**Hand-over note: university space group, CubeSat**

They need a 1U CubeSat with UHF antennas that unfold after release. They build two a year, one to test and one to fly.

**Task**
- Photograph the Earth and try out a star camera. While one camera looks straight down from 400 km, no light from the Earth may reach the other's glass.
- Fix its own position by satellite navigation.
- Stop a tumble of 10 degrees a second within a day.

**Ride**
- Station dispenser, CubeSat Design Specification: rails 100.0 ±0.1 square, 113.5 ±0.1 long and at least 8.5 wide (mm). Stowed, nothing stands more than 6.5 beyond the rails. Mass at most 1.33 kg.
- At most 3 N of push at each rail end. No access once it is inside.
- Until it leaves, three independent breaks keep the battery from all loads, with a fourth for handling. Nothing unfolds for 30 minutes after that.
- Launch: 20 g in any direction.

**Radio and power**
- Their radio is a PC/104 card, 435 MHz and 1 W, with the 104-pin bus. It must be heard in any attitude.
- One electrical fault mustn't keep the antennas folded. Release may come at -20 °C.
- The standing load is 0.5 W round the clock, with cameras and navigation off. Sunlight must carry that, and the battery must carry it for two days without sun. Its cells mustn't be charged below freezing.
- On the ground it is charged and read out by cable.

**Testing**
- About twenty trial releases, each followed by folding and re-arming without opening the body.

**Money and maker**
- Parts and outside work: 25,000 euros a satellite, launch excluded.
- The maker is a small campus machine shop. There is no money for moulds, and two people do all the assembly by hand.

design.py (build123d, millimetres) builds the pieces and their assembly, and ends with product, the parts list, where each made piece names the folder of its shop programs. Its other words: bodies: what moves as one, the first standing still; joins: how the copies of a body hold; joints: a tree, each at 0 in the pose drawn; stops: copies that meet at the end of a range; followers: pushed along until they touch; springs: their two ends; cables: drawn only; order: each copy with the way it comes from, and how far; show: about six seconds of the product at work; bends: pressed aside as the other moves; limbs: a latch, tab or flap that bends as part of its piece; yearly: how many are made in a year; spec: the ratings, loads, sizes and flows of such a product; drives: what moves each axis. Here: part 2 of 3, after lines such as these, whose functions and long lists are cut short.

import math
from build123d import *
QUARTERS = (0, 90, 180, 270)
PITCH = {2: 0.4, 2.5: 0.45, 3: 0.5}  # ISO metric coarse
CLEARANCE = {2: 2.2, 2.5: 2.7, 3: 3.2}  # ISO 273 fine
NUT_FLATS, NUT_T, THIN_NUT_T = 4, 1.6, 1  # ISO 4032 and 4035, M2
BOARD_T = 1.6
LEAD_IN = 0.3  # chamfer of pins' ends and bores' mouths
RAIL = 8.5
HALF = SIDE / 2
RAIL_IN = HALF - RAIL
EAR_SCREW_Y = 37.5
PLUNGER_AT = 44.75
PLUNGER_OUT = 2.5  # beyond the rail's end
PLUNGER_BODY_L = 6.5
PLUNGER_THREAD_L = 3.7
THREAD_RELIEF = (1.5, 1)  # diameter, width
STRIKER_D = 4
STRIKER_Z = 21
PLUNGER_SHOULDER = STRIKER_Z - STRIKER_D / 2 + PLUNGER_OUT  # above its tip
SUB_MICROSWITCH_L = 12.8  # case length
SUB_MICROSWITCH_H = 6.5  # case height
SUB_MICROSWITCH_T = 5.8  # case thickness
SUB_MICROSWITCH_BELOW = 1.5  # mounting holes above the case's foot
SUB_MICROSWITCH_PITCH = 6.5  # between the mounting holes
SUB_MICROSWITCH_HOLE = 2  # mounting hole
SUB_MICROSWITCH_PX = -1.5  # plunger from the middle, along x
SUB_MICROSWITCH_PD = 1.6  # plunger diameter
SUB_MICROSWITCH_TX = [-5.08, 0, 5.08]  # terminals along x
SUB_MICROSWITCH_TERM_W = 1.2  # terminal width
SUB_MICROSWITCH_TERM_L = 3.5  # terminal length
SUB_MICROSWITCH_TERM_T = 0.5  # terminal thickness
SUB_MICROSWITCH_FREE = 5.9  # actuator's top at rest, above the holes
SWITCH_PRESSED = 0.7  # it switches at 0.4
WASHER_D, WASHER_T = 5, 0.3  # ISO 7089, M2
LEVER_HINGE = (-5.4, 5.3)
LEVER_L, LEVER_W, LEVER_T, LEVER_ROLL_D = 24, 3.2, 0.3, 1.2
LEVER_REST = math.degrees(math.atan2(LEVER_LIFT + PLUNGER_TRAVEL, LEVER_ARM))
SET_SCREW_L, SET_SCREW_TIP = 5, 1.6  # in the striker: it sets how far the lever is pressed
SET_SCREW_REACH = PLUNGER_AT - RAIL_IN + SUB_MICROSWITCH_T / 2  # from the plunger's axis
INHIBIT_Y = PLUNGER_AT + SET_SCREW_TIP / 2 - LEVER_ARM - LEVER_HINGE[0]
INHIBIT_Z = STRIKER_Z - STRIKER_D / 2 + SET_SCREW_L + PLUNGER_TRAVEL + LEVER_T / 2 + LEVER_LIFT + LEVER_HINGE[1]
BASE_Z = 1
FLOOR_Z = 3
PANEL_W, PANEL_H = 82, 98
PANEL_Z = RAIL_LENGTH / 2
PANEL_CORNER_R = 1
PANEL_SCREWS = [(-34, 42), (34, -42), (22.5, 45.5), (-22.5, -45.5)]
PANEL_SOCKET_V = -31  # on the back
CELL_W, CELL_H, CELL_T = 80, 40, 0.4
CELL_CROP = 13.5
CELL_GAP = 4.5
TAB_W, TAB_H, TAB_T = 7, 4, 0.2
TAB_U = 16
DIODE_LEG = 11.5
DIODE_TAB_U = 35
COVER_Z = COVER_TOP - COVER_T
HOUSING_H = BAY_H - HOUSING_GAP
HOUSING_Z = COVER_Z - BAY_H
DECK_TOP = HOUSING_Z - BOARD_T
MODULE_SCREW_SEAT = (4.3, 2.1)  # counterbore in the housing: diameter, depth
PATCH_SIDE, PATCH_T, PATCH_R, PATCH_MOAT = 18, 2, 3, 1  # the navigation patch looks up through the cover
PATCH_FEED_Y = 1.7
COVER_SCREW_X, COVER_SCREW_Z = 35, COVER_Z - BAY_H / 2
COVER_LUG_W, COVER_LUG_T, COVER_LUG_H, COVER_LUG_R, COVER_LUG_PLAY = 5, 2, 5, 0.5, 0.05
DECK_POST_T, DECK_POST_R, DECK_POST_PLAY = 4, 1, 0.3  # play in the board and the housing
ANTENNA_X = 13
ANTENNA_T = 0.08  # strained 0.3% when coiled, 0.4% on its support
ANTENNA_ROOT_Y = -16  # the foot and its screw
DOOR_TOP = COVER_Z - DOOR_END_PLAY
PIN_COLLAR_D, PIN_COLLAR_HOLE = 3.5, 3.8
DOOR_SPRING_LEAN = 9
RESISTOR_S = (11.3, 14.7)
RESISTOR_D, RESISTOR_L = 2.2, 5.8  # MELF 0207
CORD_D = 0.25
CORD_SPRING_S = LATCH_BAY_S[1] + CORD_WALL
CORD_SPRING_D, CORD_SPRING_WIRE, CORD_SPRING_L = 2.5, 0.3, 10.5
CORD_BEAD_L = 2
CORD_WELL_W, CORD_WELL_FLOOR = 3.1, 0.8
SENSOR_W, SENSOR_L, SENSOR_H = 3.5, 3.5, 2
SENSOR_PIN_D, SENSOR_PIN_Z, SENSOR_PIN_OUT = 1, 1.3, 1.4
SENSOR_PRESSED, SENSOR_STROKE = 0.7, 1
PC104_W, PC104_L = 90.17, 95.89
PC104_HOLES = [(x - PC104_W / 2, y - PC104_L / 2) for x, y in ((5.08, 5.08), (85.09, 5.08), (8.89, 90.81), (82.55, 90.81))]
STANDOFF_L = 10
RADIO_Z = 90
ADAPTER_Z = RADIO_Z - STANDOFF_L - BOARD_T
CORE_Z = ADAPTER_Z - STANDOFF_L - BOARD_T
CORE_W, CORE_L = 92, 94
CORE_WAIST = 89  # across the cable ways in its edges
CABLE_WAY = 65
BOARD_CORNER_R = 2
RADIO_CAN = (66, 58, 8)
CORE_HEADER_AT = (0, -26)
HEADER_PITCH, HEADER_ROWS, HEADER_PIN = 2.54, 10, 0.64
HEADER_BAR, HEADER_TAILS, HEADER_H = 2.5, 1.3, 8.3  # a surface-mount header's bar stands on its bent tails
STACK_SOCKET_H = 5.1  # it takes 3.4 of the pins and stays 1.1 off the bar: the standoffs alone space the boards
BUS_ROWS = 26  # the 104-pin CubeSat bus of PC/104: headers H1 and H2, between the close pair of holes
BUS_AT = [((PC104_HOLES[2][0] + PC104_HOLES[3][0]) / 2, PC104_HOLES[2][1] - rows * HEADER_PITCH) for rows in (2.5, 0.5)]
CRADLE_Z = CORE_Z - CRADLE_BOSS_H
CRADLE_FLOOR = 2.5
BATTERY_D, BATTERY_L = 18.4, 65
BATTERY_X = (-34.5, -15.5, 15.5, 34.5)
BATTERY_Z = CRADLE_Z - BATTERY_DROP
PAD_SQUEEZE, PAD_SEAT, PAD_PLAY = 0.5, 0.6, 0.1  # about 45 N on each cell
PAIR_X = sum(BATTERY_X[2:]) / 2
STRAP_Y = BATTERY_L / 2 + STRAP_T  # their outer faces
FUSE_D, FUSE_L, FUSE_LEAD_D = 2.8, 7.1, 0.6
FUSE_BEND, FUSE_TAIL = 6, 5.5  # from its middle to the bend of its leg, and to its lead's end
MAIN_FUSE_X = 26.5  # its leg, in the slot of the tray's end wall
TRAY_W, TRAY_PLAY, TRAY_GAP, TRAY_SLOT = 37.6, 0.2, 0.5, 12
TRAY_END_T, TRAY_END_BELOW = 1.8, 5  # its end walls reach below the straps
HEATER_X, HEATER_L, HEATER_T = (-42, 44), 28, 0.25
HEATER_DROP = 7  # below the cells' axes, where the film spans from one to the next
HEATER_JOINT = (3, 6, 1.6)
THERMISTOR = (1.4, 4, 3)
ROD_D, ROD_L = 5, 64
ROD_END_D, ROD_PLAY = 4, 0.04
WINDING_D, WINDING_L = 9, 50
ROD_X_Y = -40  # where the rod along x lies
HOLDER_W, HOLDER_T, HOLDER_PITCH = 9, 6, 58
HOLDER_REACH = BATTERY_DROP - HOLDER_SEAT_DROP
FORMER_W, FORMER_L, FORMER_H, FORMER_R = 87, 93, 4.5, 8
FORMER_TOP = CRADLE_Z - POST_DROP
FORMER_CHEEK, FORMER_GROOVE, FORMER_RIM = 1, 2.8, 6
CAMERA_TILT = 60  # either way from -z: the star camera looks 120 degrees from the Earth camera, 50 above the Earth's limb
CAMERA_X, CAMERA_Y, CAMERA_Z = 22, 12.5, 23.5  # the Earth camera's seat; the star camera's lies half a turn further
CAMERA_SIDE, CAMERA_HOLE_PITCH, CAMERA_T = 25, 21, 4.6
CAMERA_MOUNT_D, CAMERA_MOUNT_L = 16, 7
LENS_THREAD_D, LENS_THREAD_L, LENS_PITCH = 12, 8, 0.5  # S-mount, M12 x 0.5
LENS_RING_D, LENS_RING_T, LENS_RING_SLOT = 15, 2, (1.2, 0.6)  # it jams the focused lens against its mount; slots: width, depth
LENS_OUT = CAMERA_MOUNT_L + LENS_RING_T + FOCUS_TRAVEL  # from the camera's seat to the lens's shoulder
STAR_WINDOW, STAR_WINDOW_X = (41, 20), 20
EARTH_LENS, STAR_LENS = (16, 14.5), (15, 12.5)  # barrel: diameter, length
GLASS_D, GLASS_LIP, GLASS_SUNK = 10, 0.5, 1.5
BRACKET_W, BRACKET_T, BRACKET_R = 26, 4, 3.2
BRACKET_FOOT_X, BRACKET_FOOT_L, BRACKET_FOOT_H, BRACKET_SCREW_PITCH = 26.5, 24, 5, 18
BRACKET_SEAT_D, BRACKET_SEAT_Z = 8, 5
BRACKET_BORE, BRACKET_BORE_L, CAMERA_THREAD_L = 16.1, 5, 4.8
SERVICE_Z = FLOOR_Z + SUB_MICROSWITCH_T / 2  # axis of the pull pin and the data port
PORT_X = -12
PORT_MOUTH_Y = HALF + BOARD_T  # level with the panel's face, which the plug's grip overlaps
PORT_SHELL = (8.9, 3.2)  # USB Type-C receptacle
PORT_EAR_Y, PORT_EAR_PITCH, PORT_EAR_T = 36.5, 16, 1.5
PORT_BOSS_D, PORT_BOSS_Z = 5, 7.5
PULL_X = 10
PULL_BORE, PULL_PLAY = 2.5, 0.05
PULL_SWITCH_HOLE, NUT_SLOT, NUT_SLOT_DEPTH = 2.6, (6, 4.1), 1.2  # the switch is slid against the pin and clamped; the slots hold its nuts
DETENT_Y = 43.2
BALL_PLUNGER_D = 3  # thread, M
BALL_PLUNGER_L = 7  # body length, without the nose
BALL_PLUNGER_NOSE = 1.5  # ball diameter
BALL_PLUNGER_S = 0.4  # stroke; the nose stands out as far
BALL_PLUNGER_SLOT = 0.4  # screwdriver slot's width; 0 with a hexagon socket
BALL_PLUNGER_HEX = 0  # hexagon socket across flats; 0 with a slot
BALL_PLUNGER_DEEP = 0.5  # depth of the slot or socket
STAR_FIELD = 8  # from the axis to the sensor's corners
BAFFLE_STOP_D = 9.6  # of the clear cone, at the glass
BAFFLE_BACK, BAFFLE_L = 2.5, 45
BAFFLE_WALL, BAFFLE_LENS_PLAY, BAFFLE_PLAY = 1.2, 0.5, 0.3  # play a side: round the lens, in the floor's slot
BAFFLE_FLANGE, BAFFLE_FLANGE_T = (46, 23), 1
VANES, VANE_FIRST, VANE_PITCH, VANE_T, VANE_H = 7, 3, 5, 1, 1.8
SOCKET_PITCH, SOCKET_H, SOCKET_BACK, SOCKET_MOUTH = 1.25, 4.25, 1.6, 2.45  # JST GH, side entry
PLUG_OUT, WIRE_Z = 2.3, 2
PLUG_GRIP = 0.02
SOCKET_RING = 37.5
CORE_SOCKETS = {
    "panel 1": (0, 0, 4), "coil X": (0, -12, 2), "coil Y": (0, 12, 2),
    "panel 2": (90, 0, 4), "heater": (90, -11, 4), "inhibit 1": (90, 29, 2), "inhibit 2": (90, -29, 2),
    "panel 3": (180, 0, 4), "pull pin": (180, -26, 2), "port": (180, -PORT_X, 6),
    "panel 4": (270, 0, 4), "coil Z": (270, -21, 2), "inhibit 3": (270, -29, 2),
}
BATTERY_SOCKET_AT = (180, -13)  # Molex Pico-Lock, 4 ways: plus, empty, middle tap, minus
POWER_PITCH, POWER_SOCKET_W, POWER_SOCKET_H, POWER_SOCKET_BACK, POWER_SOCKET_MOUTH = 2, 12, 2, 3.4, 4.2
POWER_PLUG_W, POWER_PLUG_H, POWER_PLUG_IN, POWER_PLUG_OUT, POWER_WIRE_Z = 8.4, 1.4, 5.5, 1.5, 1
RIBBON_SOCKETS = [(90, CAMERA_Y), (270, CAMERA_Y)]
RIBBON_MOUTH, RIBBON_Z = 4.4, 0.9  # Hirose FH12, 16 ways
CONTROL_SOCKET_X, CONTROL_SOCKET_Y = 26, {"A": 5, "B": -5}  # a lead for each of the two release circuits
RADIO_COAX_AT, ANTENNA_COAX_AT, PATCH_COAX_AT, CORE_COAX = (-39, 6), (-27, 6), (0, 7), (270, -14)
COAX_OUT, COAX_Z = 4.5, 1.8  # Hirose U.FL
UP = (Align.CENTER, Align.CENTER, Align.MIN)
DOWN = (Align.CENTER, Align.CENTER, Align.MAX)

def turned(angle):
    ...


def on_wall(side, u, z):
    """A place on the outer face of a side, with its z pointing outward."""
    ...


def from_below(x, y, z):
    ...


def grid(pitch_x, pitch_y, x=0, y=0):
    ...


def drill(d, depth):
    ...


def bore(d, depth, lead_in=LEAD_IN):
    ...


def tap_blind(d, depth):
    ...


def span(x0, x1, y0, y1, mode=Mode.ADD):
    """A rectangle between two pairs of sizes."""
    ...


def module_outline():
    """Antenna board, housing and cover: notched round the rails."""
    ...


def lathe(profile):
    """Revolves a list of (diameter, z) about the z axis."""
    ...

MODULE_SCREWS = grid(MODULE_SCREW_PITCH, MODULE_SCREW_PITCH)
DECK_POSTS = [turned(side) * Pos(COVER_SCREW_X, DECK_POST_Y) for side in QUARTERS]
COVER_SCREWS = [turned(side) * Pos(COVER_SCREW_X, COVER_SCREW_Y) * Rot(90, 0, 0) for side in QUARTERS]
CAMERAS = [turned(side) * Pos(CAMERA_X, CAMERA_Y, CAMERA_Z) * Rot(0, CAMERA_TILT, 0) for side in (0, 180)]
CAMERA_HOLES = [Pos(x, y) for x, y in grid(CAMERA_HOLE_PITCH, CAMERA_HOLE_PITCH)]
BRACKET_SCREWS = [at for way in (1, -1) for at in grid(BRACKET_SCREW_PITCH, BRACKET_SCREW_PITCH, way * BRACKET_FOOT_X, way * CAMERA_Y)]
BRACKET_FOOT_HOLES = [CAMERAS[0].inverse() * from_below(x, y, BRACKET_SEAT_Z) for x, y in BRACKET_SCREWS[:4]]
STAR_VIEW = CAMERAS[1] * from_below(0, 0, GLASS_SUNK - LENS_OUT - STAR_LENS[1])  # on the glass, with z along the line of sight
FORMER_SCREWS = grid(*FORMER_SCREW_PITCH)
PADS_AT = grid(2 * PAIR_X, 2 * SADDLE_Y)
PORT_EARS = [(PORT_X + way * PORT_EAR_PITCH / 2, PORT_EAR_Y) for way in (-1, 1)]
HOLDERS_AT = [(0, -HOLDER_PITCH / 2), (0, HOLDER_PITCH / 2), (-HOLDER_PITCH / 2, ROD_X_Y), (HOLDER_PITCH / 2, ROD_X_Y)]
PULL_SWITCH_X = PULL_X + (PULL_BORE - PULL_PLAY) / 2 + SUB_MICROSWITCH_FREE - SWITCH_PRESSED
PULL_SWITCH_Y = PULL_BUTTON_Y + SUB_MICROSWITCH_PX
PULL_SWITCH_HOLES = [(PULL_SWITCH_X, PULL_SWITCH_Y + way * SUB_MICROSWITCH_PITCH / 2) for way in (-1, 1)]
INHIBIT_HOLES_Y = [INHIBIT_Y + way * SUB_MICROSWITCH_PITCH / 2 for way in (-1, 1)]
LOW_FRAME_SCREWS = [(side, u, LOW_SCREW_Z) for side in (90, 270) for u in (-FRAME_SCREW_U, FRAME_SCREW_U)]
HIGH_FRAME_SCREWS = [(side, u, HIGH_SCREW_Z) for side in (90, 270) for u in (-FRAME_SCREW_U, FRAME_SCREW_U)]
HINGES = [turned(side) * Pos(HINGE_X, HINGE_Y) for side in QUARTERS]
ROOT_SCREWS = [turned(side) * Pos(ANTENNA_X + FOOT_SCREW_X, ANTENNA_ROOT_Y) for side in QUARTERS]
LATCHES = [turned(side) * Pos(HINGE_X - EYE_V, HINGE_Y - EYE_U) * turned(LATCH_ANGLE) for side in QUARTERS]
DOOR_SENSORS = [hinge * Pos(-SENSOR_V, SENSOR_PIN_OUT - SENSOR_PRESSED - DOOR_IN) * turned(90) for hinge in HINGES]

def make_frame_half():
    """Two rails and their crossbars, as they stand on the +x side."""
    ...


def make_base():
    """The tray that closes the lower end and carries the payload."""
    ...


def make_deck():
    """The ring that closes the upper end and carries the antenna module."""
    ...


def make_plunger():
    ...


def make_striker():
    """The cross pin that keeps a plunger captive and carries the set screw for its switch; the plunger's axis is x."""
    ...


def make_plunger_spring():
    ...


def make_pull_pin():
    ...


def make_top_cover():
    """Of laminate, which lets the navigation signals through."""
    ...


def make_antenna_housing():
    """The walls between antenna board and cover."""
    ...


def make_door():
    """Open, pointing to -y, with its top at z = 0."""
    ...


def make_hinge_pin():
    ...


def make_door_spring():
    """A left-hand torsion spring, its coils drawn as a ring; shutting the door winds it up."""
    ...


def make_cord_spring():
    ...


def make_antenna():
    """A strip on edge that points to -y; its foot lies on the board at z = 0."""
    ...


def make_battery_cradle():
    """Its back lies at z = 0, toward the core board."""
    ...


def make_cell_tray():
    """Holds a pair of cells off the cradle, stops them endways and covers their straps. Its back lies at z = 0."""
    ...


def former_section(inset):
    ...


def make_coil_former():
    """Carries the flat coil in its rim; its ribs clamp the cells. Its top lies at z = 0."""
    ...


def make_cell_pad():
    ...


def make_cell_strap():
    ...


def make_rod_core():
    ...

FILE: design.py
def make_rod_holder():
    """The rod's axis is z; its foot lies toward +y."""
    with BuildPart() as holder:
        with BuildSketch():
            Circle(HOLDER_W / 2)
            span(-HOLDER_W / 2, HOLDER_W / 2, 0, HOLDER_REACH)
        extrude(amount=HOLDER_T / 2, both=True)
        with Locations(Pos(0, 0, HOLDER_T / 2), from_below(0, 0, -HOLDER_T / 2)):
            bore(ROD_END_D, HOLDER_T)
        with Locations(Pos(0, HOLDER_REACH, 0) * Rot(-90, 0, 0)):
            drill(2, HOLDER_REACH)
    return holder.part


def make_camera_bracket():
    """A leaning plate on a foot; the camera seats at z = 0."""
    sole, foot_x = BRACKET_SEAT_Z - CAMERA_Z, BRACKET_FOOT_X - CAMERA_X
    root = -(sole + BRACKET_FOOT_H / 2) / math.sin(math.radians(CAMERA_TILT))
    with BuildPart() as bracket:
        with BuildSketch(Plane.XZ) as section:
            span(-BRACKET_W / 2, root, -BRACKET_T, 0)
            with Locations(turned(CAMERA_TILT)):
                span(foot_x - BRACKET_FOOT_L / 2, foot_x + BRACKET_FOOT_L / 2, sole, sole + BRACKET_FOOT_H)
            fillet(section.vertices().sort_by_distance((root, -BRACKET_T / 2, 0))[:2], BRACKET_R)
        extrude(amount=BRACKET_W / 2, both=True)
        bore(BRACKET_BORE, BRACKET_BORE_L)
        with Locations(*CAMERA_HOLES):
            tap_blind(2, CAMERA_THREAD_L)
        with Locations(*BRACKET_FOOT_HOLES):
            drill(2.5, BRACKET_FOOT_H)
    return bracket.part


def make_star_baffle():
    """A tube with vanes from the star lens to the underside, in the base's own frame. Its spigot fills the floor's slot, and it doesn't touch the lens."""
    section, floor = Plane(STAR_VIEW * Rot(90, 0, 0)), Plane.XY.offset(FLOOR_Z)
    sight, collar, slope = Axis(STAR_VIEW), STAR_LENS[0] / 2 + BAFFLE_LENS_PLAY, math.tan(math.radians(STAR_FIELD))
    knee, end = (collar - VANE_H - BAFFLE_STOP_D / 2) / slope, BAFFLE_STOP_D / 2 + BAFFLE_L * slope

    def outline(wall):
        Polygon((0, -BAFFLE_BACK), (collar + wall, -BAFFLE_BACK), (collar + wall, knee), (end + VANE_H + wall, BAFFLE_L), (0, BAFFLE_L), align=None)

    with BuildPart() as chambers:
        with BuildSketch(section):
            outline(0)
            for k in range(VANES):
                span(0, HALF, VANE_FIRST + k * VANE_PITCH, VANE_FIRST + k * VANE_PITCH + VANE_T, Mode.SUBTRACT)
        revolve(axis=sight)
        split(bisect_by=floor.offset(BAFFLE_FLANGE_T))
    with BuildPart() as baffle:
        with BuildSketch(section):
            outline(BAFFLE_WALL)
        revolve(axis=sight)
        split(bisect_by=floor)
        with BuildSketch(floor), Locations((STAR_WINDOW_X, -CAMERA_Y)):
            SlotOverall(*BAFFLE_FLANGE)
        extrude(amount=BAFFLE_FLANGE_T)
        with BuildSketch(floor), Locations((STAR_WINDOW_X, -CAMERA_Y)):
            SlotOverall(*[size - 2 * BAFFLE_PLAY for size in STAR_WINDOW])
        extrude(amount=BASE_Z - FLOOR_Z)
        chamfer(baffle.edges().group_by(Axis.Z)[0], LEAD_IN)
        add(chambers.part, mode=Mode.SUBTRACT)
        with Locations(STAR_VIEW):
            Cone(BAFFLE_STOP_D / 2, end, BAFFLE_L, align=UP, mode=Mode.SUBTRACT)
    return baffle.part


# ---------------------------------------------------------------- circuit boards

def make_solar_board():
    with BuildPart() as board:
        with BuildSketch():
            RectangleRounded(PANEL_W, PANEL_H, PANEL_CORNER_R)
            with Locations(*PANEL_SCREWS):
                Circle(CLEARANCE[2.5] / 2, mode=Mode.SUBTRACT)
        extrude(amount=BOARD_T)
    return board.part


def make_antenna_board():
    with BuildPart() as board:
        with BuildSketch():
            add(module_outline())
            with Locations(*MODULE_SCREWS, *ROOT_SCREWS):
                Circle(CLEARANCE[2] / 2, mode=Mode.SUBTRACT)
            with Locations(*HINGES):
                Circle(PIN_COLLAR_HOLE / 2, mode=Mode.SUBTRACT)
            # Notches for the deck's posts, the cover's lugs and their screws
            with Locations(*DECK_POSTS), Locations((0, -RAIL / 2)):
                RectangleRounded(COVER_LUG_W + 2 * DECK_POST_PLAY, DECK_POST_T + 2 * DECK_POST_PLAY + RAIL, DECK_POST_R, mode=Mode.SUBTRACT)
        extrude(amount=BOARD_T)
    return board.part


def make_core_board():
    with BuildPart() as board:
        with BuildSketch() as outline:
            Rectangle(CORE_W, CORE_L)
            with PolarLocations(CORE_WAIST / 2 + RAIL / 2, 4):
                RectangleRounded(RAIL, CABLE_WAY, 1, mode=Mode.SUBTRACT)
            fillet(outline.vertices().sort_by_distance((0, 0, 0))[-4:], BOARD_CORNER_R)
            with Locations(*PC104_HOLES):
                Circle(CLEARANCE[3] / 2, mode=Mode.SUBTRACT)
        extrude(amount=BOARD_T)
    return board.part


def make_adapter_board():
    with BuildPart() as board:
        with BuildSketch():
            RectangleRounded(PC104_W, PC104_L, BOARD_CORNER_R)
            with Locations(*PC104_HOLES):
                Circle(CLEARANCE[3] / 2, mode=Mode.SUBTRACT)
        extrude(amount=BOARD_T)
    return board.part


# ---------------------------------------------------------------- bought units

def make_solar_cell():
    """Its origin is the middle of its inner long edge."""
    with BuildPart() as cell:
        with BuildSketch() as outline:
            span(-CELL_W / 2, CELL_W / 2, 0, CELL_H)
            chamfer(outline.vertices().group_by(Axis.Y)[-1], CELL_CROP)
        extrude(amount=CELL_T)
    return cell.part


def make_cell_tabs():
    with BuildPart() as tabs:
        with Locations((0, CELL_H + TAB_H / 2)), GridLocations(2 * TAB_U, 0, 2, 1):
            Box(TAB_W, TAB_H, TAB_T, align=UP)
    return tabs.part


def make_bypass_diode():
    with BuildPart() as diode:
        with BuildSketch():
            Polygon((CELL_W / 2, CELL_H), (CELL_W / 2 - DIODE_LEG, CELL_H), (CELL_W / 2, CELL_H - DIODE_LEG), align=None)
        extrude(amount=CELL_T)
        with Locations((DIODE_TAB_U, CELL_H + TAB_H / 2)):
            Box(TAB_W, TAB_H, TAB_T, align=UP)
    return diode.part


def make_battery_cell():
    with BuildPart() as cell:
        lathe([(17.6, 0), (BATTERY_D, 0.5), (BATTERY_D, 63.3), (17.6, 63.8), (6.6, 63.8), (6.6, BATTERY_L)])
    return cell.part


def make_fuse():
    """Its body lies along x, and its leg points to -y."""
    with BuildPart() as fuse:
        Cylinder(FUSE_D / 2, FUSE_L, rotation=(0, 90, 0))
        fillet(fuse.edges().filter_by(GeomType.CIRCLE), FUSE_D / 4)
        with BuildLine() as lead:
            FilletPolyline((-FUSE_TAIL, 0), (FUSE_BEND, 0), (FUSE_BEND, -FUSE_D / 2 - TRAY_END_T - TRAY_PLAY), radius=1.5 * FUSE_LEAD_D)
        with BuildSketch(Plane.YZ.offset(-FUSE_TAIL)):
            Circle(FUSE_LEAD_D / 2)
        sweep(path=lead.line)
    return fuse.part


def make_heater():
    """The film lies on the undersides of all four cells, whose axes are at z = 0."""
    cells = [(x, 0) for x in BATTERY_X]
    with BuildPart() as heater:
        with BuildSketch(Plane.XZ):
            with Locations(*cells):
                Circle(BATTERY_D / 2 + HEATER_T)
            span(*HEATER_X, -HEATER_DROP - HEATER_T, -HEATER_DROP)
            span(*HEATER_X, -BATTERY_D, -HEATER_DROP, Mode.INTERSECT)
            with Locations(*cells):
                Circle(BATTERY_D / 2, mode=Mode.SUBTRACT)
        extrude(amount=HEATER_L / 2, both=True)
        with Locations((HEATER_X[1] - HEATER_JOINT[0] / 2, CORE_SOCKETS["heater"][1], -HEATER_DROP)):
            Box(*HEATER_JOINT, align=DOWN)  # potted lead joints
    return heater.part


def make_cell_thermistor():
    """It is bedded on the flank of a cell whose axis is y."""
    with BuildPart() as thermistor:
        with Locations((BATTERY_D / 2, 0)):
            Box(*THERMISTOR)
        Cylinder(BATTERY_D / 2, BATTERY_L, rotation=(90, 0, 0), mode=Mode.SUBTRACT)
    return thermistor.part


def make_rod_winding():
    with BuildPart() as winding:
        Cylinder(WINDING_D / 2, WINDING_L)
        Cylinder(ROD_D / 2, WINDING_L, mode=Mode.SUBTRACT)
    return winding.part


def make_flat_winding():
    with BuildPart() as winding:
        with BuildSketch(Plane.XY.offset(-FORMER_CHEEK)):
            former_section(0.3)
            RectangleRounded(FORMER_W - 2 * FORMER_GROOVE, FORMER_L - 2 * FORMER_GROOVE, FORMER_R - FORMER_GROOVE, mode=Mode.SUBTRACT)
        extrude(amount=2 * FORMER_CHEEK - FORMER_H)
    return winding.part


def make_radio_board():
    with BuildPart() as board:
        with BuildSketch():
            RectangleRounded(PC104_W, PC104_L, BOARD_CORNER_R)
            with Locations(*PC104_HOLES):
                Circle(CLEARANCE[3] / 2, mode=Mode.SUBTRACT)
        extrude(amount=BOARD_T)
    return board.part


def make_radio_shield():
    with BuildPart() as shield:
        with BuildSketch(Plane.XY.offset(BOARD_T)):
            RectangleRounded(*RADIO_CAN[:2], 3)
        extrude(amount=RADIO_CAN[2])
        chamfer(shield.edges().group_by(Axis.Z)[-1], 0.6)
        with BuildSketch(Plane.XY.offset(BOARD_T)):
            RectangleRounded(RADIO_CAN[0] - 6, RADIO_CAN[1] - 6, 2)
        extrude(amount=RADIO_CAN[2] - 2, mode=Mode.SUBTRACT)
    return shield.part


def make_radio_header():
    """H1 and H2, which hang under the card."""
    with BuildPart() as header, Locations(*BUS_AT):
        Box(BUS_ROWS * HEADER_PITCH, 2 * HEADER_PITCH, HEADER_BAR, align=DOWN)
        with GridLocations(HEADER_PITCH, HEADER_PITCH, BUS_ROWS, 2):
            Box(HEADER_PIN, HEADER_PIN, HEADER_H, align=DOWN)
    return header.part


def make_camera():
    """Sensor board and lens mount; the mount's flange seats at z = 0 and the ribbon leaves toward +x."""
    with BuildPart() as camera:
        with BuildSketch():
            RectangleRounded(CAMERA_SIDE, CAMERA_SIDE, 2)
            with GridLocations(CAMERA_HOLE_PITCH, CAMERA_HOLE_PITCH, 2, 2):
                Circle(CLEARANCE[2] / 2, mode=Mode.SUBTRACT)
        extrude(amount=CAMERA_T)
        Cylinder(CAMERA_MOUNT_D / 2, CAMERA_MOUNT_L, align=DOWN)
        drill(LENS_THREAD_D, CAMERA_MOUNT_L)
        with Locations((CAMERA_SIDE / 2 - 3, 0, CAMERA_T)):
            Box(6, 11, 2, align=UP)  # ribbon socket
        with Locations((-2, 0, CAMERA_T)):
            Box(8, 8, 1, align=UP)  # image processor
    return camera.part


def lens(barrel_d, length):
    """Its shoulder lies at z = 0, and it looks toward -z."""
    with BuildPart() as barrel:
        lathe([(barrel_d - 4, 1 - length), (barrel_d - 2, -length), (barrel_d, -length), (barrel_d, 4 - length),
               (barrel_d - 1.5, 4 - length), (barrel_d - 1.5, 0), (LENS_THREAD_D, 0), (LENS_THREAD_D, LENS_THREAD_L)])
        with Locations((0, 0, LENS_THREAD_L)):
            drill(GLASS_D - 2 * GLASS_LIP, LENS_THREAD_L + length)
        add(glass(length), mode=Mode.SUBTRACT)
    return barrel.part


def glass(length):
    """A lens's elements as one body."""
    with BuildPart() as elements:
        with Locations((0, 0, LENS_THREAD_L - GLASS_LIP)):
            Cylinder(GLASS_D / 2, LENS_THREAD_L + length - GLASS_SUNK - GLASS_LIP, align=DOWN)
    return elements.part


def make_earth_lens():
    return lens(*EARTH_LENS)


def make_earth_glass():
    return glass(EARTH_LENS[1])


def make_star_lens():
    return lens(*STAR_LENS)


def make_star_glass():
    return glass(STAR_LENS[1])


def make_lens_ring():
    """It bears on the mount at z = 0."""
    with BuildPart() as ring:
        Cylinder(LENS_RING_D / 2, LENS_RING_T, align=DOWN)
        drill(LENS_THREAD_D, LENS_RING_T)
        with PolarLocations(LENS_RING_D / 2, 4):
            Box(2 * LENS_RING_SLOT[1], LENS_RING_SLOT[0], LENS_RING_T, align=DOWN, mode=Mode.SUBTRACT)
    return ring.part


def make_navigation_patch():
    with BuildPart() as patch:
        with BuildSketch():
            RectangleRounded(PATCH_SIDE, PATCH_SIDE, PATCH_R)
        extrude(amount=PATCH_T)
        with Locations((0, PATCH_FEED_Y, PATCH_T)):
            Cylinder(1, 0.5, align=UP)
    return patch.part


def make_data_port():
    """Its mouth lies at y = 0 and faces +y."""
    ear_y, ear_z = PORT_EAR_Y - PORT_MOUTH_Y, PORT_BOSS_Z - SERVICE_Z
    with BuildPart() as port:
        with BuildSketch(Plane.XZ):
            SlotOverall(*PORT_SHELL)
        extrude(amount=3 - ear_y)
        with BuildSketch(Plane.XZ):
            SlotOverall(PORT_SHELL[0] - 0.6, PORT_SHELL[1] - 0.6)
            Rectangle(6.7, 0.7, mode=Mode.SUBTRACT)
        extrude(amount=6.2, mode=Mode.SUBTRACT)
        with BuildSketch(Plane.XY.offset(ear_z)), Locations((0, ear_y)):
            SlotCenterToCenter(PORT_EAR_PITCH, 6)
            with GridLocations(PORT_EAR_PITCH, 0, 2, 1):
                Circle(CLEARANCE[2] / 2, mode=Mode.SUBTRACT)
        extrude(amount=PORT_EAR_T)
    return port.part


def make_sub_microswitch_case(lever=False):
    top = SUB_MICROSWITCH_H - SUB_MICROSWITCH_BELOW
    with BuildPart() as case:
        with Locations((0, top - SUB_MICROSWITCH_H / 2, SUB_MICROSWITCH_T / 2)):
            Box(SUB_MICROSWITCH_L, SUB_MICROSWITCH_H, SUB_MICROSWITCH_T)
        chamfer(case.edges().filter_by(Axis.Z), 0.4)
        with Locations((-SUB_MICROSWITCH_PITCH / 2, 0, SUB_MICROSWITCH_T / 2), (SUB_MICROSWITCH_PITCH / 2, 0, SUB_MICROSWITCH_T / 2)):
            Cylinder(SUB_MICROSWITCH_HOLE / 2, SUB_MICROSWITCH_T, mode=Mode.SUBTRACT)
        if lever:
            with Locations((SUB_MICROSWITCH_PX, top - 1.4, SUB_MICROSWITCH_T / 2)):
                Box(SUB_MICROSWITCH_PD + 0.9, 2.8, SUB_MICROSWITCH_PD + 0.1, mode=Mode.SUBTRACT)  # the plunger's guide
            with Locations((*LEVER_HINGE, SUB_MICROSWITCH_T / 2)):
                Cylinder(LEVER_ROLL_D / 2 + 0.05, LEVER_W + 0.2, mode=Mode.SUBTRACT)  # groove for the lever's hinge
        else:
            with Locations(Location((SUB_MICROSWITCH_PX, top - 1, SUB_MICROSWITCH_T / 2), (90, 0, 0))):
                Cylinder(SUB_MICROSWITCH_PD / 2 + 0.05, 2.4, mode=Mode.SUBTRACT)  # the plunger's guide
        with BuildSketch(Plane.XY.offset(SUB_MICROSWITCH_T - 1.2)):
            with Locations((0, top - SUB_MICROSWITCH_H / 2)):
                Rectangle(SUB_MICROSWITCH_L, SUB_MICROSWITCH_H)
                Rectangle(SUB_MICROSWITCH_L - 0.4, SUB_MICROSWITCH_H - 0.4, mode=Mode.SUBTRACT)
        extrude(amount=0.15, mode=Mode.SUBTRACT)  # joint of case and cover
    return case.part


def make_sub_microswitch_plunger():
    foot = SUB_MICROSWITCH_H - SUB_MICROSWITCH_BELOW - 1.2
    with BuildPart() as plunger:
        with Locations(Location((SUB_MICROSWITCH_PX, (SUB_MICROSWITCH_FREE + foot) / 2, SUB_MICROSWITCH_T / 2), (90, 0, 0))):
            Cylinder(SUB_MICROSWITCH_PD / 2, SUB_MICROSWITCH_FREE - foot)
        fillet(plunger.edges().group_by(Axis.Y)[-1], SUB_MICROSWITCH_PD / 5)
    return plunger.part


def make_switch_lever():
    """As it rests on the set screw, with the plunger that follows it."""
    under = LEVER_HINGE[1] + (SUB_MICROSWITCH_PX - LEVER_HINGE[0]) * math.tan(math.radians(LEVER_REST))
    foot = SUB_MICROSWITCH_H - SUB_MICROSWITCH_BELOW - 1
    with BuildPart() as lever:
        with Locations(Pos(*LEVER_HINGE, SUB_MICROSWITCH_T / 2) * turned(LEVER_REST)):
            Cylinder(LEVER_ROLL_D / 2, LEVER_W)
            Box(LEVER_L, LEVER_T, LEVER_W, align=(Align.MIN, Align.CENTER, Align.CENTER))
        with Locations(Pos(SUB_MICROSWITCH_PX, under, SUB_MICROSWITCH_T / 2) * Rot(90, 0, 0)):
            Cylinder(SUB_MICROSWITCH_PD / 2, under - foot, align=UP)
    return lever.part


def make_sub_microswitch_terminals():
    with BuildPart() as tabs:
        with Locations(*[(x, -SUB_MICROSWITCH_BELOW - SUB_MICROSWITCH_TERM_L / 2, SUB_MICROSWITCH_T / 2) for x in SUB_MICROSWITCH_TX]):
            Box(SUB_MICROSWITCH_TERM_T, SUB_MICROSWITCH_TERM_L, SUB_MICROSWITCH_TERM_W)
    return tabs.part

def make_door_sensor():
    """Its face lies at x = 0, and its pin points to -x."""
    with BuildPart() as sensor:
        Box(SENSOR_L, SENSOR_W, SENSOR_H, align=(Align.MIN, Align.CENTER, Align.MIN))
        with Locations(Pos(0, 0, SENSOR_PIN_Z) * Rot(0, -90, 0)):
            drill(SENSOR_PIN_D + 0.1, SENSOR_PIN_OUT + SENSOR_STROKE)
    return sensor.part


def make_door_sensor_pin():
    with BuildPart() as pin:
        with Locations(Pos(0, 0, SENSOR_PIN_Z) * Rot(0, 90, 0)):
            Cylinder(SENSOR_PIN_D / 2, 2 * SENSOR_PIN_OUT)
        fillet(pin.edges().group_by(Axis.X)[0], SENSOR_PIN_D / 3)
    return pin.part


def make_burn_resistor():
    """It lies along y, on z = 0."""
    with BuildPart() as resistor:
        with Locations(Pos(0, 0, RESISTOR_D / 2) * Rot(90, 0, 0)):
            Cylinder(RESISTOR_D / 2 - 0.1, RESISTOR_L)
            with Locations((0, 0, RESISTOR_L / 2 - 0.6), (0, 0, 0.6 - RESISTOR_L / 2)):
                Cylinder(RESISTOR_D / 2, 1.2)
    return resistor.part


def make_cord_bead():
    with BuildPart() as bead:
        Cylinder(CORD_SPRING_D / 2, CORD_BEAD_L, align=UP)
        Cylinder(CORD_D, CORD_BEAD_L, align=UP, mode=Mode.SUBTRACT)
    return bead.part


def make_ball_plunger_body():
    r = BALL_PLUNGER_NOSE / 2
    lip = 0.12 * r
    mouth = math.sqrt(r * r - max(0, r - BALL_PLUNGER_S - lip) ** 2) + 0.02
    with BuildPart() as body:
        with Locations((0, 0, -BALL_PLUNGER_L / 2)):
            Cylinder(BALL_PLUNGER_D / 2, BALL_PLUNGER_L)
        chamfer(body.edges().filter_by(GeomType.CIRCLE), 0.08 * BALL_PLUNGER_D)
        with Locations((0, 0, -lip / 2)):
            Cylinder(mouth, lip, mode=Mode.SUBTRACT)  # rolled in, keeps the ball
        with Locations((0, 0, -lip - 0.3 * BALL_PLUNGER_L)):
            Cylinder(r + 0.05, 0.6 * BALL_PLUNGER_L, mode=Mode.SUBTRACT)  # room for the spring
        if BALL_PLUNGER_SLOT:
            with Locations((0, 0, BALL_PLUNGER_DEEP / 2 - BALL_PLUNGER_L)):
                Box(2 * BALL_PLUNGER_D, BALL_PLUNGER_SLOT, BALL_PLUNGER_DEEP, mode=Mode.SUBTRACT)
        else:
            with BuildSketch(Plane.XY.offset(-BALL_PLUNGER_L)):
                RegularPolygon(BALL_PLUNGER_HEX / 2, 6, major_radius=False)
            extrude(amount=BALL_PLUNGER_DEEP, mode=Mode.SUBTRACT)
    return body.part


def make_ball_plunger_ball():
    with BuildPart() as ball:
        with Locations((0, 0, BALL_PLUNGER_S - BALL_PLUNGER_NOSE / 2)):
            Sphere(BALL_PLUNGER_NOSE / 2)
    return ball.part


def make_socket(ways):
    """JST GH side entry: it stands on z = 0, with its mouth toward -y."""
    width = (ways - 1) * SOCKET_PITCH
    with BuildPart() as socket:
        with Locations((0, (SOCKET_BACK - SOCKET_MOUTH) / 2)):
            Box(width + 4.5, SOCKET_BACK + SOCKET_MOUTH, SOCKET_H, align=UP)
        with Locations((0, -SOCKET_MOUTH, WIRE_Z)):
            Box(width + 2.5, 6, 2.6, mode=Mode.SUBTRACT)
            with Locations((0, 0, 1.5)):
                Box(1.5, 6, 0.4, mode=Mode.SUBTRACT)  # keyway
        with Locations((0, SOCKET_BACK)), GridLocations(SOCKET_PITCH, 0, ways, 1):
            Box(0.3, 1.6, 0.2, align=UP)  # solder tails
    return socket.part


def make_plug(ways):
    with BuildPart() as plug:
        with Locations((0, -SOCKET_MOUTH + (3 - PLUG_OUT) / 2, WIRE_Z)):
            Box((ways - 1) * SOCKET_PITCH + 2.5 + PLUG_GRIP, 3 + PLUG_OUT, 2.6 + PLUG_GRIP)
            with Locations((0, 0, 1.5)):
                Box(1.5, 3 + PLUG_OUT, 0.4)  # key and latch
    return plug.part


def make_battery_socket():
    """It stands on z = 0, with its mouth toward -y."""
    with BuildPart() as socket:
        with BuildSketch():
            span(-POWER_SOCKET_W / 2, POWER_SOCKET_W / 2, -POWER_SOCKET_MOUTH, POWER_SOCKET_BACK)
        extrude(amount=POWER_SOCKET_H)
        with Locations((0, -POWER_SOCKET_MOUTH, POWER_WIRE_Z)):
            Box(POWER_PLUG_W, 2 * POWER_PLUG_IN, POWER_PLUG_H, mode=Mode.SUBTRACT)
            Box(POWER_PLUG_W + 1.6, 2 * POWER_PLUG_IN, POWER_PLUG_H / 2, align=UP, mode=Mode.SUBTRACT)  # keyways
        with Locations((0, POWER_SOCKET_BACK)), GridLocations(POWER_PITCH, 0, 4, 1):
            Box(0.8, 1, 0.2, align=UP)  # solder tails
    return socket.part


def make_battery_plug():
    length = POWER_PLUG_IN + POWER_PLUG_OUT
    with BuildPart() as plug, Locations((0, POWER_PLUG_IN - POWER_SOCKET_MOUTH - length / 2, POWER_WIRE_Z)):
        Box(POWER_PLUG_W + PLUG_GRIP, length, POWER_PLUG_H + PLUG_GRIP)
        Box(POWER_PLUG_W + 1.6, length, POWER_PLUG_H / 2, align=UP)  # keys and side latches
    return plug.part


def make_ribbon_socket():
    with BuildPart() as socket:
        with Locations((0, (1.2 - RIBBON_MOUTH) / 2)):
            Box(11.1, 1.2 + RIBBON_MOUTH, 2, align=UP)
        with Locations((0, -RIBBON_MOUTH, RIBBON_Z)):
            Box(8.6, 5, 0.4, mode=Mode.SUBTRACT)
    return socket.part


def make_coax_socket():
    with BuildPart() as socket:
        Box(2.6, 2.6, 0.35, align=UP)
        Cylinder(1, 1.25, align=UP)
    return socket.part


def make_coax_plug():
    """Its cable leaves toward -y."""
    with BuildPart() as plug:
        with Locations((0, 0, 0.35)):
            Cylinder(1.4, 2.1, align=UP)
        with Locations((0, -COAX_OUT / 2, COAX_Z)):
            Box(1.8, COAX_OUT, 1.3)
        Cylinder(1 - PLUG_GRIP / 2, 1.25, align=UP, mode=Mode.SUBTRACT)
    return plug.part


def make_stack_header():
    with BuildPart() as header:
        with Locations((0, 0, HEADER_TAILS)):
            Box(HEADER_ROWS * HEADER_PITCH, 2 * HEADER_PITCH, HEADER_BAR, align=UP)
        with GridLocations(HEADER_PITCH, HEADER_PITCH, HEADER_ROWS, 2):
            Box(HEADER_PIN, HEADER_PIN, HEADER_H, align=UP)
        with GridLocations(HEADER_PITCH, 2 * HEADER_PITCH, HEADER_ROWS, 2):
            Box(HEADER_PIN, HEADER_PITCH, HEADER_PIN, align=UP)  # solder tails
    return header.part


def make_pin_socket(rows):
    """It stands on z = 0; its solder tails are left off."""
    with BuildPart() as socket:
        Box(rows * HEADER_PITCH, 2 * HEADER_PITCH, STACK_SOCKET_H, align=UP)
        with Locations((0, 0, 1)), GridLocations(HEADER_PITCH, HEADER_PITCH, rows, 2):
            Box(0.9, 0.9, STACK_SOCKET_H, align=UP, mode=Mode.SUBTRACT)
    return socket.part


def make_standoff():
    with BuildPart() as standoff:
        with BuildSketch():
            RegularPolygon(2.75, 6, major_radius=False, rotation=30)
        extrude(amount=STANDOFF_L)
        Cylinder(1.5, 6, align=DOWN)
        with Locations((0, 0, STANDOFF_L)):
            drill(3, 6)
    return standoff.part


def make_nut(height):
    with BuildPart() as nut:
        with BuildSketch():
            RegularPolygon(NUT_FLATS / 2, 6, major_radius=False)
            Circle(1, mode=Mode.SUBTRACT)
        extrude(amount=height)
    return nut.part


def make_washer():
    with BuildPart() as washer:
        Cylinder(WASHER_D / 2, WASHER_T, align=UP)
        Cylinder(CLEARANCE[2] / 2, WASHER_T, align=UP, mode=Mode.SUBTRACT)
    return washer.part


SCREW_HEADS = {  # (diameter, z) of the head, and the hexagon socket's width
    ("ISO4762", 2): ([(2, 0), (3.8, 0), (3.8, 1.8), (3.5, 2)], 1.5),
    ("ISO4026", 2): ([(2, 0)], 0.9),
    ("ISO7380", 2.5): ([(2.5, 0), (4.7, 0), (4.7, 0.2), (4.3, 0.6), (3.3, 1.1), (1.9, 1.4)], 1.5),
    ("ISO7380", 3): ([(3, 0), (5.7, 0), (5.7, 0.25), (5.2, 0.7), (4, 1.3), (2.4, 1.65)], 2),
    ("ISO10642", 2): ([(2, -1.24), (4.48, 0)], 1.3),
    ("ISO10642", 2.5): ([(2.5, -1.55), (5.6, 0)], 1.5),
}


def make_screw(standard, d, length):
    head, key = SCREW_HEADS[standard, d]
    with BuildPart() as screw:
        lathe([(0.8 * d, -length), (d, 0.1 * d - length), *head])
        with BuildSketch(Plane.XY.offset(head[-1][1])):
            RegularPolygon(key / 2, 6, major_radius=False)
        extrude(amount=-0.4 * d, mode=Mode.SUBTRACT)
    return screw.part


# ---------------------------------------------------------------- where the copies stand

ON_FLOOR = Pos(0, 0, PLUNGER_OUT)


def level(z, places):
    return [Pos(0, 0, z) * (place if isinstance(place, Location) else Pos(*place)) for place in places]


def core_edge(side, u):
    return turned(side) * Pos(u, -SOCKET_RING, CORE_Z + BOARD_T)


HALVES = [turned(0), turned(180)]
FEET = [half * Pos(PLUNGER_AT, way * PLUNGER_AT) for half in HALVES for way in (1, -1)]
INHIBIT_RAILS = [(HALVES[0], 1), (HALVES[0], -1), (HALVES[1], -1)]
INHIBIT_FEET = (1, 2, 4)
INHIBITS = [half * Plane((RAIL_IN - SUB_MICROSWITCH_T * (way < 0), way * INHIBIT_Y, INHIBIT_Z), x_dir=(0, way, 0), z_dir=(-way, 0, 0)).location
            for half, way in INHIBIT_RAILS]
PULL_SWITCH = Plane((PULL_SWITCH_X, PULL_SWITCH_Y, FLOOR_Z + SUB_MICROSWITCH_T), x_dir=(0, -1, 0), z_dir=(0, 0, -1)).location
PULL_BUTTON = PULL_SWITCH * Pos(0, -SWITCH_PRESSED)
INHIBIT_WASHERS = [half * Pos(RAIL_IN - SUB_MICROSWITCH_T, way * y, INHIBIT_Z) * Rot(0, -90, 0) for half, way in INHIBIT_RAILS for y in INHIBIT_HOLES_Y]
PULL_SWITCH_WASHERS = level(FLOOR_Z + SUB_MICROSWITCH_T, PULL_SWITCH_HOLES)
PANELS = [on_wall(side, 0, PANEL_Z) for side in QUARTERS]
CELLS = [panel * turned(angle) * Pos(0, CELL_GAP / 2, BOARD_T) for panel in PANELS for angle in (0, 180)]
DOOR_SPRINGS = level(HOUSING_Z, [hinge * turned(-DOOR_SPRING_LEAN) for hinge in HINGES])
CORD_SPRINGS = level(HOUSING_Z + CORD_WELL_FLOOR + CORD_SPRING_D / 2, [latch * Pos(CORD_SPRING_S, 0) * Rot(0, 90, 0) for latch in LATCHES])
SENSORS = level(HOUSING_Z, DOOR_SENSORS)
RESISTORS = level(HOUSING_Z, [latch * Pos(s, 0) for latch in LATCHES for s in RESISTOR_S])
BATTERIES = [Pos(x, 0, BATTERY_Z) * Rot(-90 if x > 0 else 90, 0, 0) * Pos(0, 0, -BATTERY_L / 2) for x in BATTERY_X]
CELL_THERMISTOR = Pos(BATTERY_X[-1], CORE_SOCKETS["heater"][1] + SOCKET_PITCH, BATTERY_Z)
STRAPS = [Pos(x, y, BATTERY_Z) * Rot(-90 if y > 0 else 90, 0, 0) for x, y in grid(2 * PAIR_X, BATTERY_L)]
GROOVE_Z = BATTERY_Z - math.sqrt(((BATTERY_D + FUSE_D) / 2) ** 2 - (PAIR_X - BATTERY_X[2]) ** 2)  # where a fuse lies against both cells of a pair
MAIN_FUSE = Pos(MAIN_FUSE_X - FUSE_BEND, STRAP_Y + TRAY_PLAY + TRAY_END_T + FUSE_D / 2, BATTERY_Z)
TAP_FUSE = Plane((PAIR_X, FUSE_BEND - STRAP_Y - FUSE_LEAD_D / 2, GROOVE_Z), x_dir=(0, -1, 0), z_dir=(1, 0, 0)).location
BATTERY_SOCKET = core_edge(*BATTERY_SOCKET_AT)
RODS = [Pos(0, 0, BATTERY_Z) * Rot(90, 0, 0), Pos(0, ROD_X_Y, BATTERY_Z) * turned(90) * Rot(90, 0, 0)]
LENSES = [camera * Pos(0, 0, -LENS_OUT) for camera in CAMERAS]
DETENT = from_below(PULL_X, DETENT_Y, SERVICE_Z + PULL_BORE / 2)

SOCKETS = {name: (core_edge(side, u), ways, "Core board-1") for name, (side, u, ways) in CORE_SOCKETS.items()}
SOCKETS |= {f"solar board {k}": (panel * Pos(0, PANEL_SOCKET_V) * Rot(180, 0, 0), 4, f"Solar board-{k}") for k, panel in enumerate(PANELS, 1)}
for string, y in CONTROL_SOCKET_Y.items():
    SOCKETS[f"adapter {string}"] = (Pos(CONTROL_SOCKET_X, y, ADAPTER_Z + BOARD_T) * turned(90), 4, "Adapter board-1")
    SOCKETS[f"release {string}"] = (from_below(CONTROL_SOCKET_X, y, DECK_TOP) * turned(90), 4, "Antenna board-1")
COAX_SOCKETS = [core_edge(*CORE_COAX), from_below(*PATCH_COAX_AT, DECK_TOP), from_below(*ANTENNA_COAX_AT, DECK_TOP) * turned(180)]
RADIO_JACK = Pos(*RADIO_COAX_AT, RADIO_Z + BOARD_T)


def sockets_of(ways):
    return [name for name, (_, n, _) in SOCKETS.items() if n == ways]


SCREWS = {  # standard, thread, length, places; all are locked with epoxy against the launch's shaking, as are the plungers' threads and the lens rings
    "Panel screw": ("ISO7380", 2.5, 5, [panel * Pos(u, v, BOARD_T) for panel in PANELS for u, v in PANEL_SCREWS]),
    "Frame screw": ("ISO10642", 2.5, 8, [on_wall(*at) for at in LOW_FRAME_SCREWS + HIGH_FRAME_SCREWS]),
    "Cradle screw": ("ISO10642", 2.5, 12, [on_wall(side, u, BATTERY_Z) for side in (90, 270) for u in (-EAR_SCREW_Y, EAR_SCREW_Y)]),
    "Bracket screw": ("ISO10642", 2.5, 10, [from_below(x, y, BASE_Z) for x, y in BRACKET_SCREWS]),
    "Former screw": ("ISO7380", 2.5, 10, [from_below(x, y, FORMER_TOP - FORMER_H) for x, y in FORMER_SCREWS]),
    "Holder screw": ("ISO10642", 2, 8, level(CRADLE_Z, HOLDERS_AT)),
    "Stack screw": ("ISO7380", 3, 6, level(RADIO_Z + BOARD_T, PC104_HOLES)),
    "Set screw": ("ISO4026", 2, SET_SCREW_L, [FEET[k - 1] * from_below(-SET_SCREW_REACH, 0, STRIKER_Z - STRIKER_D / 2) for k in INHIBIT_FEET]),
    "Inhibit screw": ("ISO4762", 2, 10, [place * Pos(0, 0, WASHER_T) for place in INHIBIT_WASHERS]),
    "Pin switch screw": ("ISO4762", 2, 8, [place * Pos(0, 0, WASHER_T) for place in PULL_SWITCH_WASHERS]),
    "Port screw": ("ISO4762", 2, 6, level(PORT_BOSS_Z + PORT_EAR_T, PORT_EARS)),
    "Camera screw": ("ISO4762", 2, 8, [camera * hole * Pos(0, 0, CAMERA_T) for camera in CAMERAS for hole in CAMERA_HOLES]),
    "Module screw": ("ISO4762", 2, 8, level(HOUSING_Z + HOUSING_H - MODULE_SCREW_SEAT[1], MODULE_SCREWS)),
    "Cover screw": ("ISO4762", 2, 6, level(COVER_SCREW_Z, COVER_SCREWS)),  # staked on its head only, after the last stowing
    "Antenna screw": ("ISO4762", 2, 4, level(HOUSING_Z + ANTENNA_T, ROOT_SCREWS)),
}


def copies(piece, places):
    return [ON_FLOOR * place * piece for place in places]


def screws(name):
    return copies(make_screw(*SCREWS[name][:3]), SCREWS[name][3])


if __name__ == "__main__":
    assembly = Compound(children=[
        *copies(make_frame_half(), HALVES),  # Frame half
        ON_FLOOR * make_base(),  # Base-1
        ON_FLOOR * make_deck(),  # Deck-1
        *copies(make_plunger(), level(-PLUNGER_OUT, FEET)),  # Plunger
        *copies(make_plunger_spring(), level(PLUNGER_BODY_L - PLUNGER_OUT, FEET)),  # Plunger spring
        *copies(make_striker(), level(STRIKER_Z, [foot * Rot(0, 90, 0) for foot in FEET])),  # Striker
        *copies(make_sub_microswitch_case(lever=True), INHIBITS),  # Lever switch case
        *copies(make_sub_microswitch_terminals(), INHIBITS),  # Lever switch terminals
        *copies(make_switch_lever(), INHIBITS),  # Switch lever
        ON_FLOOR * PULL_SWITCH * make_sub_microswitch_case(),  # Switch case-1
        ON_FLOOR * PULL_SWITCH * make_sub_microswitch_terminals(),  # Switch terminals-1
        ON_FLOOR * PULL_BUTTON * make_sub_microswitch_plunger(),  # Switch button-1
        ON_FLOOR * on_wall(180, -PULL_X, SERVICE_Z) * make_pull_pin(),  # Pull pin-1
        ON_FLOOR * DETENT * make_ball_plunger_body(),  # Detent body-1
        ON_FLOOR * DETENT * make_ball_plunger_ball(),  # Detent ball-1
        ON_FLOOR * Pos(PORT_X, PORT_MOUTH_Y, SERVICE_Z) * make_data_port(),  # Data port-1
        ON_FLOOR * Pos(0, 0, HOUSING_Z) * make_navigation_patch(),  # Navigation patch-1
        *copies(make_camera_bracket(), CAMERAS),  # Camera bracket
        *copies(make_camera(), CAMERAS),  # Camera
        ON_FLOOR * LENSES[0] * make_earth_lens(),  # Earth lens-1
        ON_FLOOR * LENSES[0] * make_earth_glass(),  # Earth glass-1
        ON_FLOOR * LENSES[1] * make_star_lens(),  # Star lens-1
        ON_FLOOR * LENSES[1] * make_star_glass(),  # Star glass-1
        *copies(make_lens_ring(), [camera * Pos(0, 0, -CAMERA_MOUNT_L) for camera in CAMERAS]),  # Lens ring
        ON_FLOOR * make_star_baffle(),  # Star baffle-1
        ON_FLOOR * Pos(0, 0, CRADLE_Z) * make_battery_cradle(),  # Battery cradle-1
        *copies(make_cell_tray(), level(CRADLE_Z - CRADLE_FLOOR, [(-PAIR_X, 0), (PAIR_X, 0)])),  # Cell tray
        ON_FLOOR * Pos(0, 0, BATTERY_Z) * make_heater(),  # Heater-1
        ON_FLOOR * CELL_THERMISTOR * make_cell_thermistor(),  # Cell thermistor-1
        *copies(make_battery_cell(), BATTERIES),  # Battery cell
        *copies(make_cell_strap(), STRAPS),  # Cell strap
        ON_FLOOR * MAIN_FUSE * make_fuse(),  # Battery fuse-1
        ON_FLOOR * TAP_FUSE * make_fuse(),  # Tap fuse-1
        *copies(make_cell_pad(), level(FORMER_TOP - PAD_SEAT, PADS_AT)),  # Cell pad
        ON_FLOOR * Pos(0, 0, FORMER_TOP) * make_coil_former(),  # Coil former-1
        ON_FLOOR * Pos(0, 0, FORMER_TOP) * make_flat_winding(),  # Flat winding-1
        *copies(make_rod_core(), RODS),  # Rod core
        *copies(make_rod_winding(), RODS),  # Rod winding
        *copies(make_rod_holder(), [rod * Pos(0, 0, way * HOLDER_PITCH / 2) for rod in RODS for way in (1, -1)]),  # Rod holder
        ON_FLOOR * Pos(0, 0, CORE_Z) * make_core_board(),  # Core board-1
        ON_FLOOR * Pos(0, 0, ADAPTER_Z) * make_adapter_board(),  # Adapter board-1
        ON_FLOOR * Pos(0, 0, RADIO_Z) * make_radio_board(),  # Radio board-1
        ON_FLOOR * Pos(0, 0, RADIO_Z) * make_radio_shield(),  # Radio shield-1
        ON_FLOOR * Pos(0, 0, RADIO_Z) * make_radio_header(),  # Radio header-1
        ON_FLOOR * RADIO_JACK * make_coax_socket(),  # Radio jack-1
        *copies(make_standoff(), level(CORE_Z + BOARD_T, PC104_HOLES) + level(ADAPTER_Z + BOARD_T, PC104_HOLES)),  # Standoff
        ON_FLOOR * Pos(*CORE_HEADER_AT, CORE_Z + BOARD_T) * make_stack_header(),  # Stack header-1
        ON_FLOOR * from_below(*CORE_HEADER_AT, ADAPTER_Z) * make_pin_socket(HEADER_ROWS),  # Stack socket-1
        *copies(make_pin_socket(BUS_ROWS), level(ADAPTER_Z + BOARD_T, BUS_AT)),  # Bus socket
        ON_FLOOR * Pos(0, 0, DECK_TOP) * make_antenna_board(),  # Antenna board-1
        ON_FLOOR * Pos(0, 0, HOUSING_Z) * make_antenna_housing(),  # Antenna housing-1
        ON_FLOOR * Pos(0, 0, COVER_Z) * make_top_cover(),  # Top cover-1
        *copies(make_antenna(), [turned(side) * Pos(ANTENNA_X, ANTENNA_ROOT_Y, HOUSING_Z) for side in QUARTERS]),  # Antenna
        *copies(make_door(), level(DOOR_TOP, HINGES)),  # Door
        *copies(make_hinge_pin(), level(DECK_TOP, HINGES)),  # Hinge pin
        *copies(make_door_spring(), DOOR_SPRINGS),  # Door spring
        *copies(make_cord_spring(), CORD_SPRINGS),  # Cord spring
        *copies(make_cord_bead(), [spring * Pos(0, 0, CORD_SPRING_L) for spring in CORD_SPRINGS]),  # Cord bead
        *copies(make_burn_resistor(), RESISTORS),  # Burn resistor
        *copies(make_door_sensor(), SENSORS),  # Door sensor
        *copies(make_door_sensor_pin(), SENSORS),  # Door sensor pin
        *copies(make_solar_board(), PANELS),  # Solar board
        *copies(make_solar_cell(), CELLS),  # Solar cell
        *copies(make_cell_tabs(), CELLS),  # Cell tabs
        *copies(make_bypass_diode(), CELLS),  # Bypass diode
        *copies(make_socket(2), [SOCKETS[name][0] for name in sockets_of(2)]),  # Socket 2 way
        *copies(make_socket(4), [SOCKETS[name][0] for name in sockets_of(4)]),  # Socket 4 way
        *copies(make_socket(6), [SOCKETS[name][0] for name in sockets_of(6)]),  # Socket 6 way
        *copies(make_plug(2), [SOCKETS[name][0] for name in sockets_of(2)]),  # Plug 2 way
        *copies(make_plug(4), [SOCKETS[name][0] for name in sockets_of(4)]),  # Plug 4 way
        *copies(make_plug(6), [SOCKETS[name][0] for name in sockets_of(6)]),  # Plug 6 way
        ON_FLOOR * BATTERY_SOCKET * make_battery_socket(),  # Battery socket-1
        ON_FLOOR * BATTERY_SOCKET * make_battery_plug(),  # Battery plug-1
        *copies(make_ribbon_socket(), [core_edge(*at) for at in RIBBON_SOCKETS]),  # Ribbon socket
        *copies(make_coax_socket(), COAX_SOCKETS),  # Coax socket
        *copies(make_coax_plug(), [*COAX_SOCKETS, RADIO_JACK]),  # Coax plug
        *copies(make_nut(NUT_T), level(DECK_TOP, [place * Rot(180, 0, 0) for place in ROOT_SCREWS])),  # Antenna nut
        *copies(make_nut(THIN_NUT_T), level(BASE_Z + NUT_SLOT_DEPTH - THIN_NUT_T, PULL_SWITCH_HOLES)),  # Pin switch nut
        *copies(make_washer(), INHIBIT_WASHERS + PULL_SWITCH_WASHERS),  # Switch washer
        *screws("Set screw"),  # Set screw
        *screws("Antenna screw"),  # Antenna screw
        *screws("Module screw"),  # Module screw
        *screws("Cover screw"),  # Cover screw
        *screws("Panel screw"),  # Panel screw
        *screws("Frame screw"),  # Frame screw
        *screws("Cradle screw"),  # Cradle screw
        *screws("Bracket screw"),  # Bracket screw
        *screws("Former screw"),  # Former screw
        *screws("Holder screw"),  # Holder screw
        *screws("Stack screw"),  # Stack screw
        *screws("Inhibit screw"),  # Inhibit screw
        *screws("Pin switch screw"),  # Pin switch screw
        *screws("Port screw"),  # Port screw
        *screws("Camera screw"),  # Camera screw
    ])


# ---------------------------------------------------------------- the product

def spot(place, point=(0, 0, 0)):
    """A point given in a place, as it lies above the floor."""
    return [round(v, 3) for v in (ON_FLOOR * place * Pos(*point)).position]


def heading(place, way):
    return [round(v, 4) for v in (place * Pos(*way)).position - place.position]


def names(piece, count, first=1):
    return [f"{piece}-{k}" for k in range(first, first + count)]


def made(piece, material, finish, **more):
    return {piece: {"folder": piece.lower().replace(" ", "_"), "material": material, "finish": finish, **more}}


def bought(piece, name, material, finish, grams, **more):
    return {piece: {"bought": name, "material": material, "finish": finish, "grams": grams, **more}}


def thread(male, d, start, end, pitch=None):
    return {"male": male, "d": d, "pitch": pitch or PITCH[d], "from": list(start), "to": list(end)}


ALUMINIUM, STAINLESS, SPRING_STEEL = "aluminium 6061-T6", "stainless steel 303", "stainless spring steel 301"
DARK, BLACK = "#464644 anodised aluminium", "black plastic"
SOLAR_CELL = "triple-junction GaAs solar cell 80 x 40, 2.4 V 0.5 A, with cover glass, tabs and bypass diode"
RADIO = "UHF transceiver 435 MHz, 1 W, 5 V, PC/104 card with 104-pin CubeSat bus and U.FL jack"
MICROSWITCH = "subminiature microswitch 12.8 x 6.5 x 5.8, gold crossbar contacts, 1 mA to 0.1 A, 30 V, PCB"
LEVER_SWITCH = "subminiature microswitch 12.8 x 6.5 x 5.8 with long lever, 0.4 N, gold crossbar contacts, 1 mA to 0.1 A, 30 V, PCB"
DETECTOR = "detector switch, side push, surface mount, 1 mm stroke, 0.3 N, 5 V 10 mA"
BALL_PLUNGER = "ball plunger M3 x 7, slot, steel, 1.5 to 3 N"
LONG_LENS, FAST_LENS = "M12 lens, 25 mm f/2.5", "M12 lens, 16 mm f/1.6"
LENS_THREAD = thread(True, LENS_THREAD_D, (0, 0, 0), (0, 0, LENS_THREAD_L), LENS_PITCH)

PIECES = {
    **made("Frame half", ALUMINIUM, DARK),
    **made("Base", ALUMINIUM, DARK),
    **made("Deck", ALUMINIUM, DARK),
    **made("Top cover", "phenolic laminate", "#3e3e3e plastic"),
    **made("Plunger", STAINLESS, "stainless steel", threads=[thread(True, 2, (0, 0, PLUNGER_SHOULDER + THREAD_RELIEF[1]), (0, 0, PLUNGER_SHOULDER + PLUNGER_THREAD_L))]),
    **made("Striker", "brass C360", "brass", threads=[thread(False, 2, (-STRIKER_D / 2, 0, z), (STRIKER_D / 2, 0, z)) for z in (0, -SET_SCREW_REACH)]),
    **made("Plunger spring", "stainless steel 304", "stainless steel"),
    **made("Pull pin", STAINLESS, "stainless steel"),
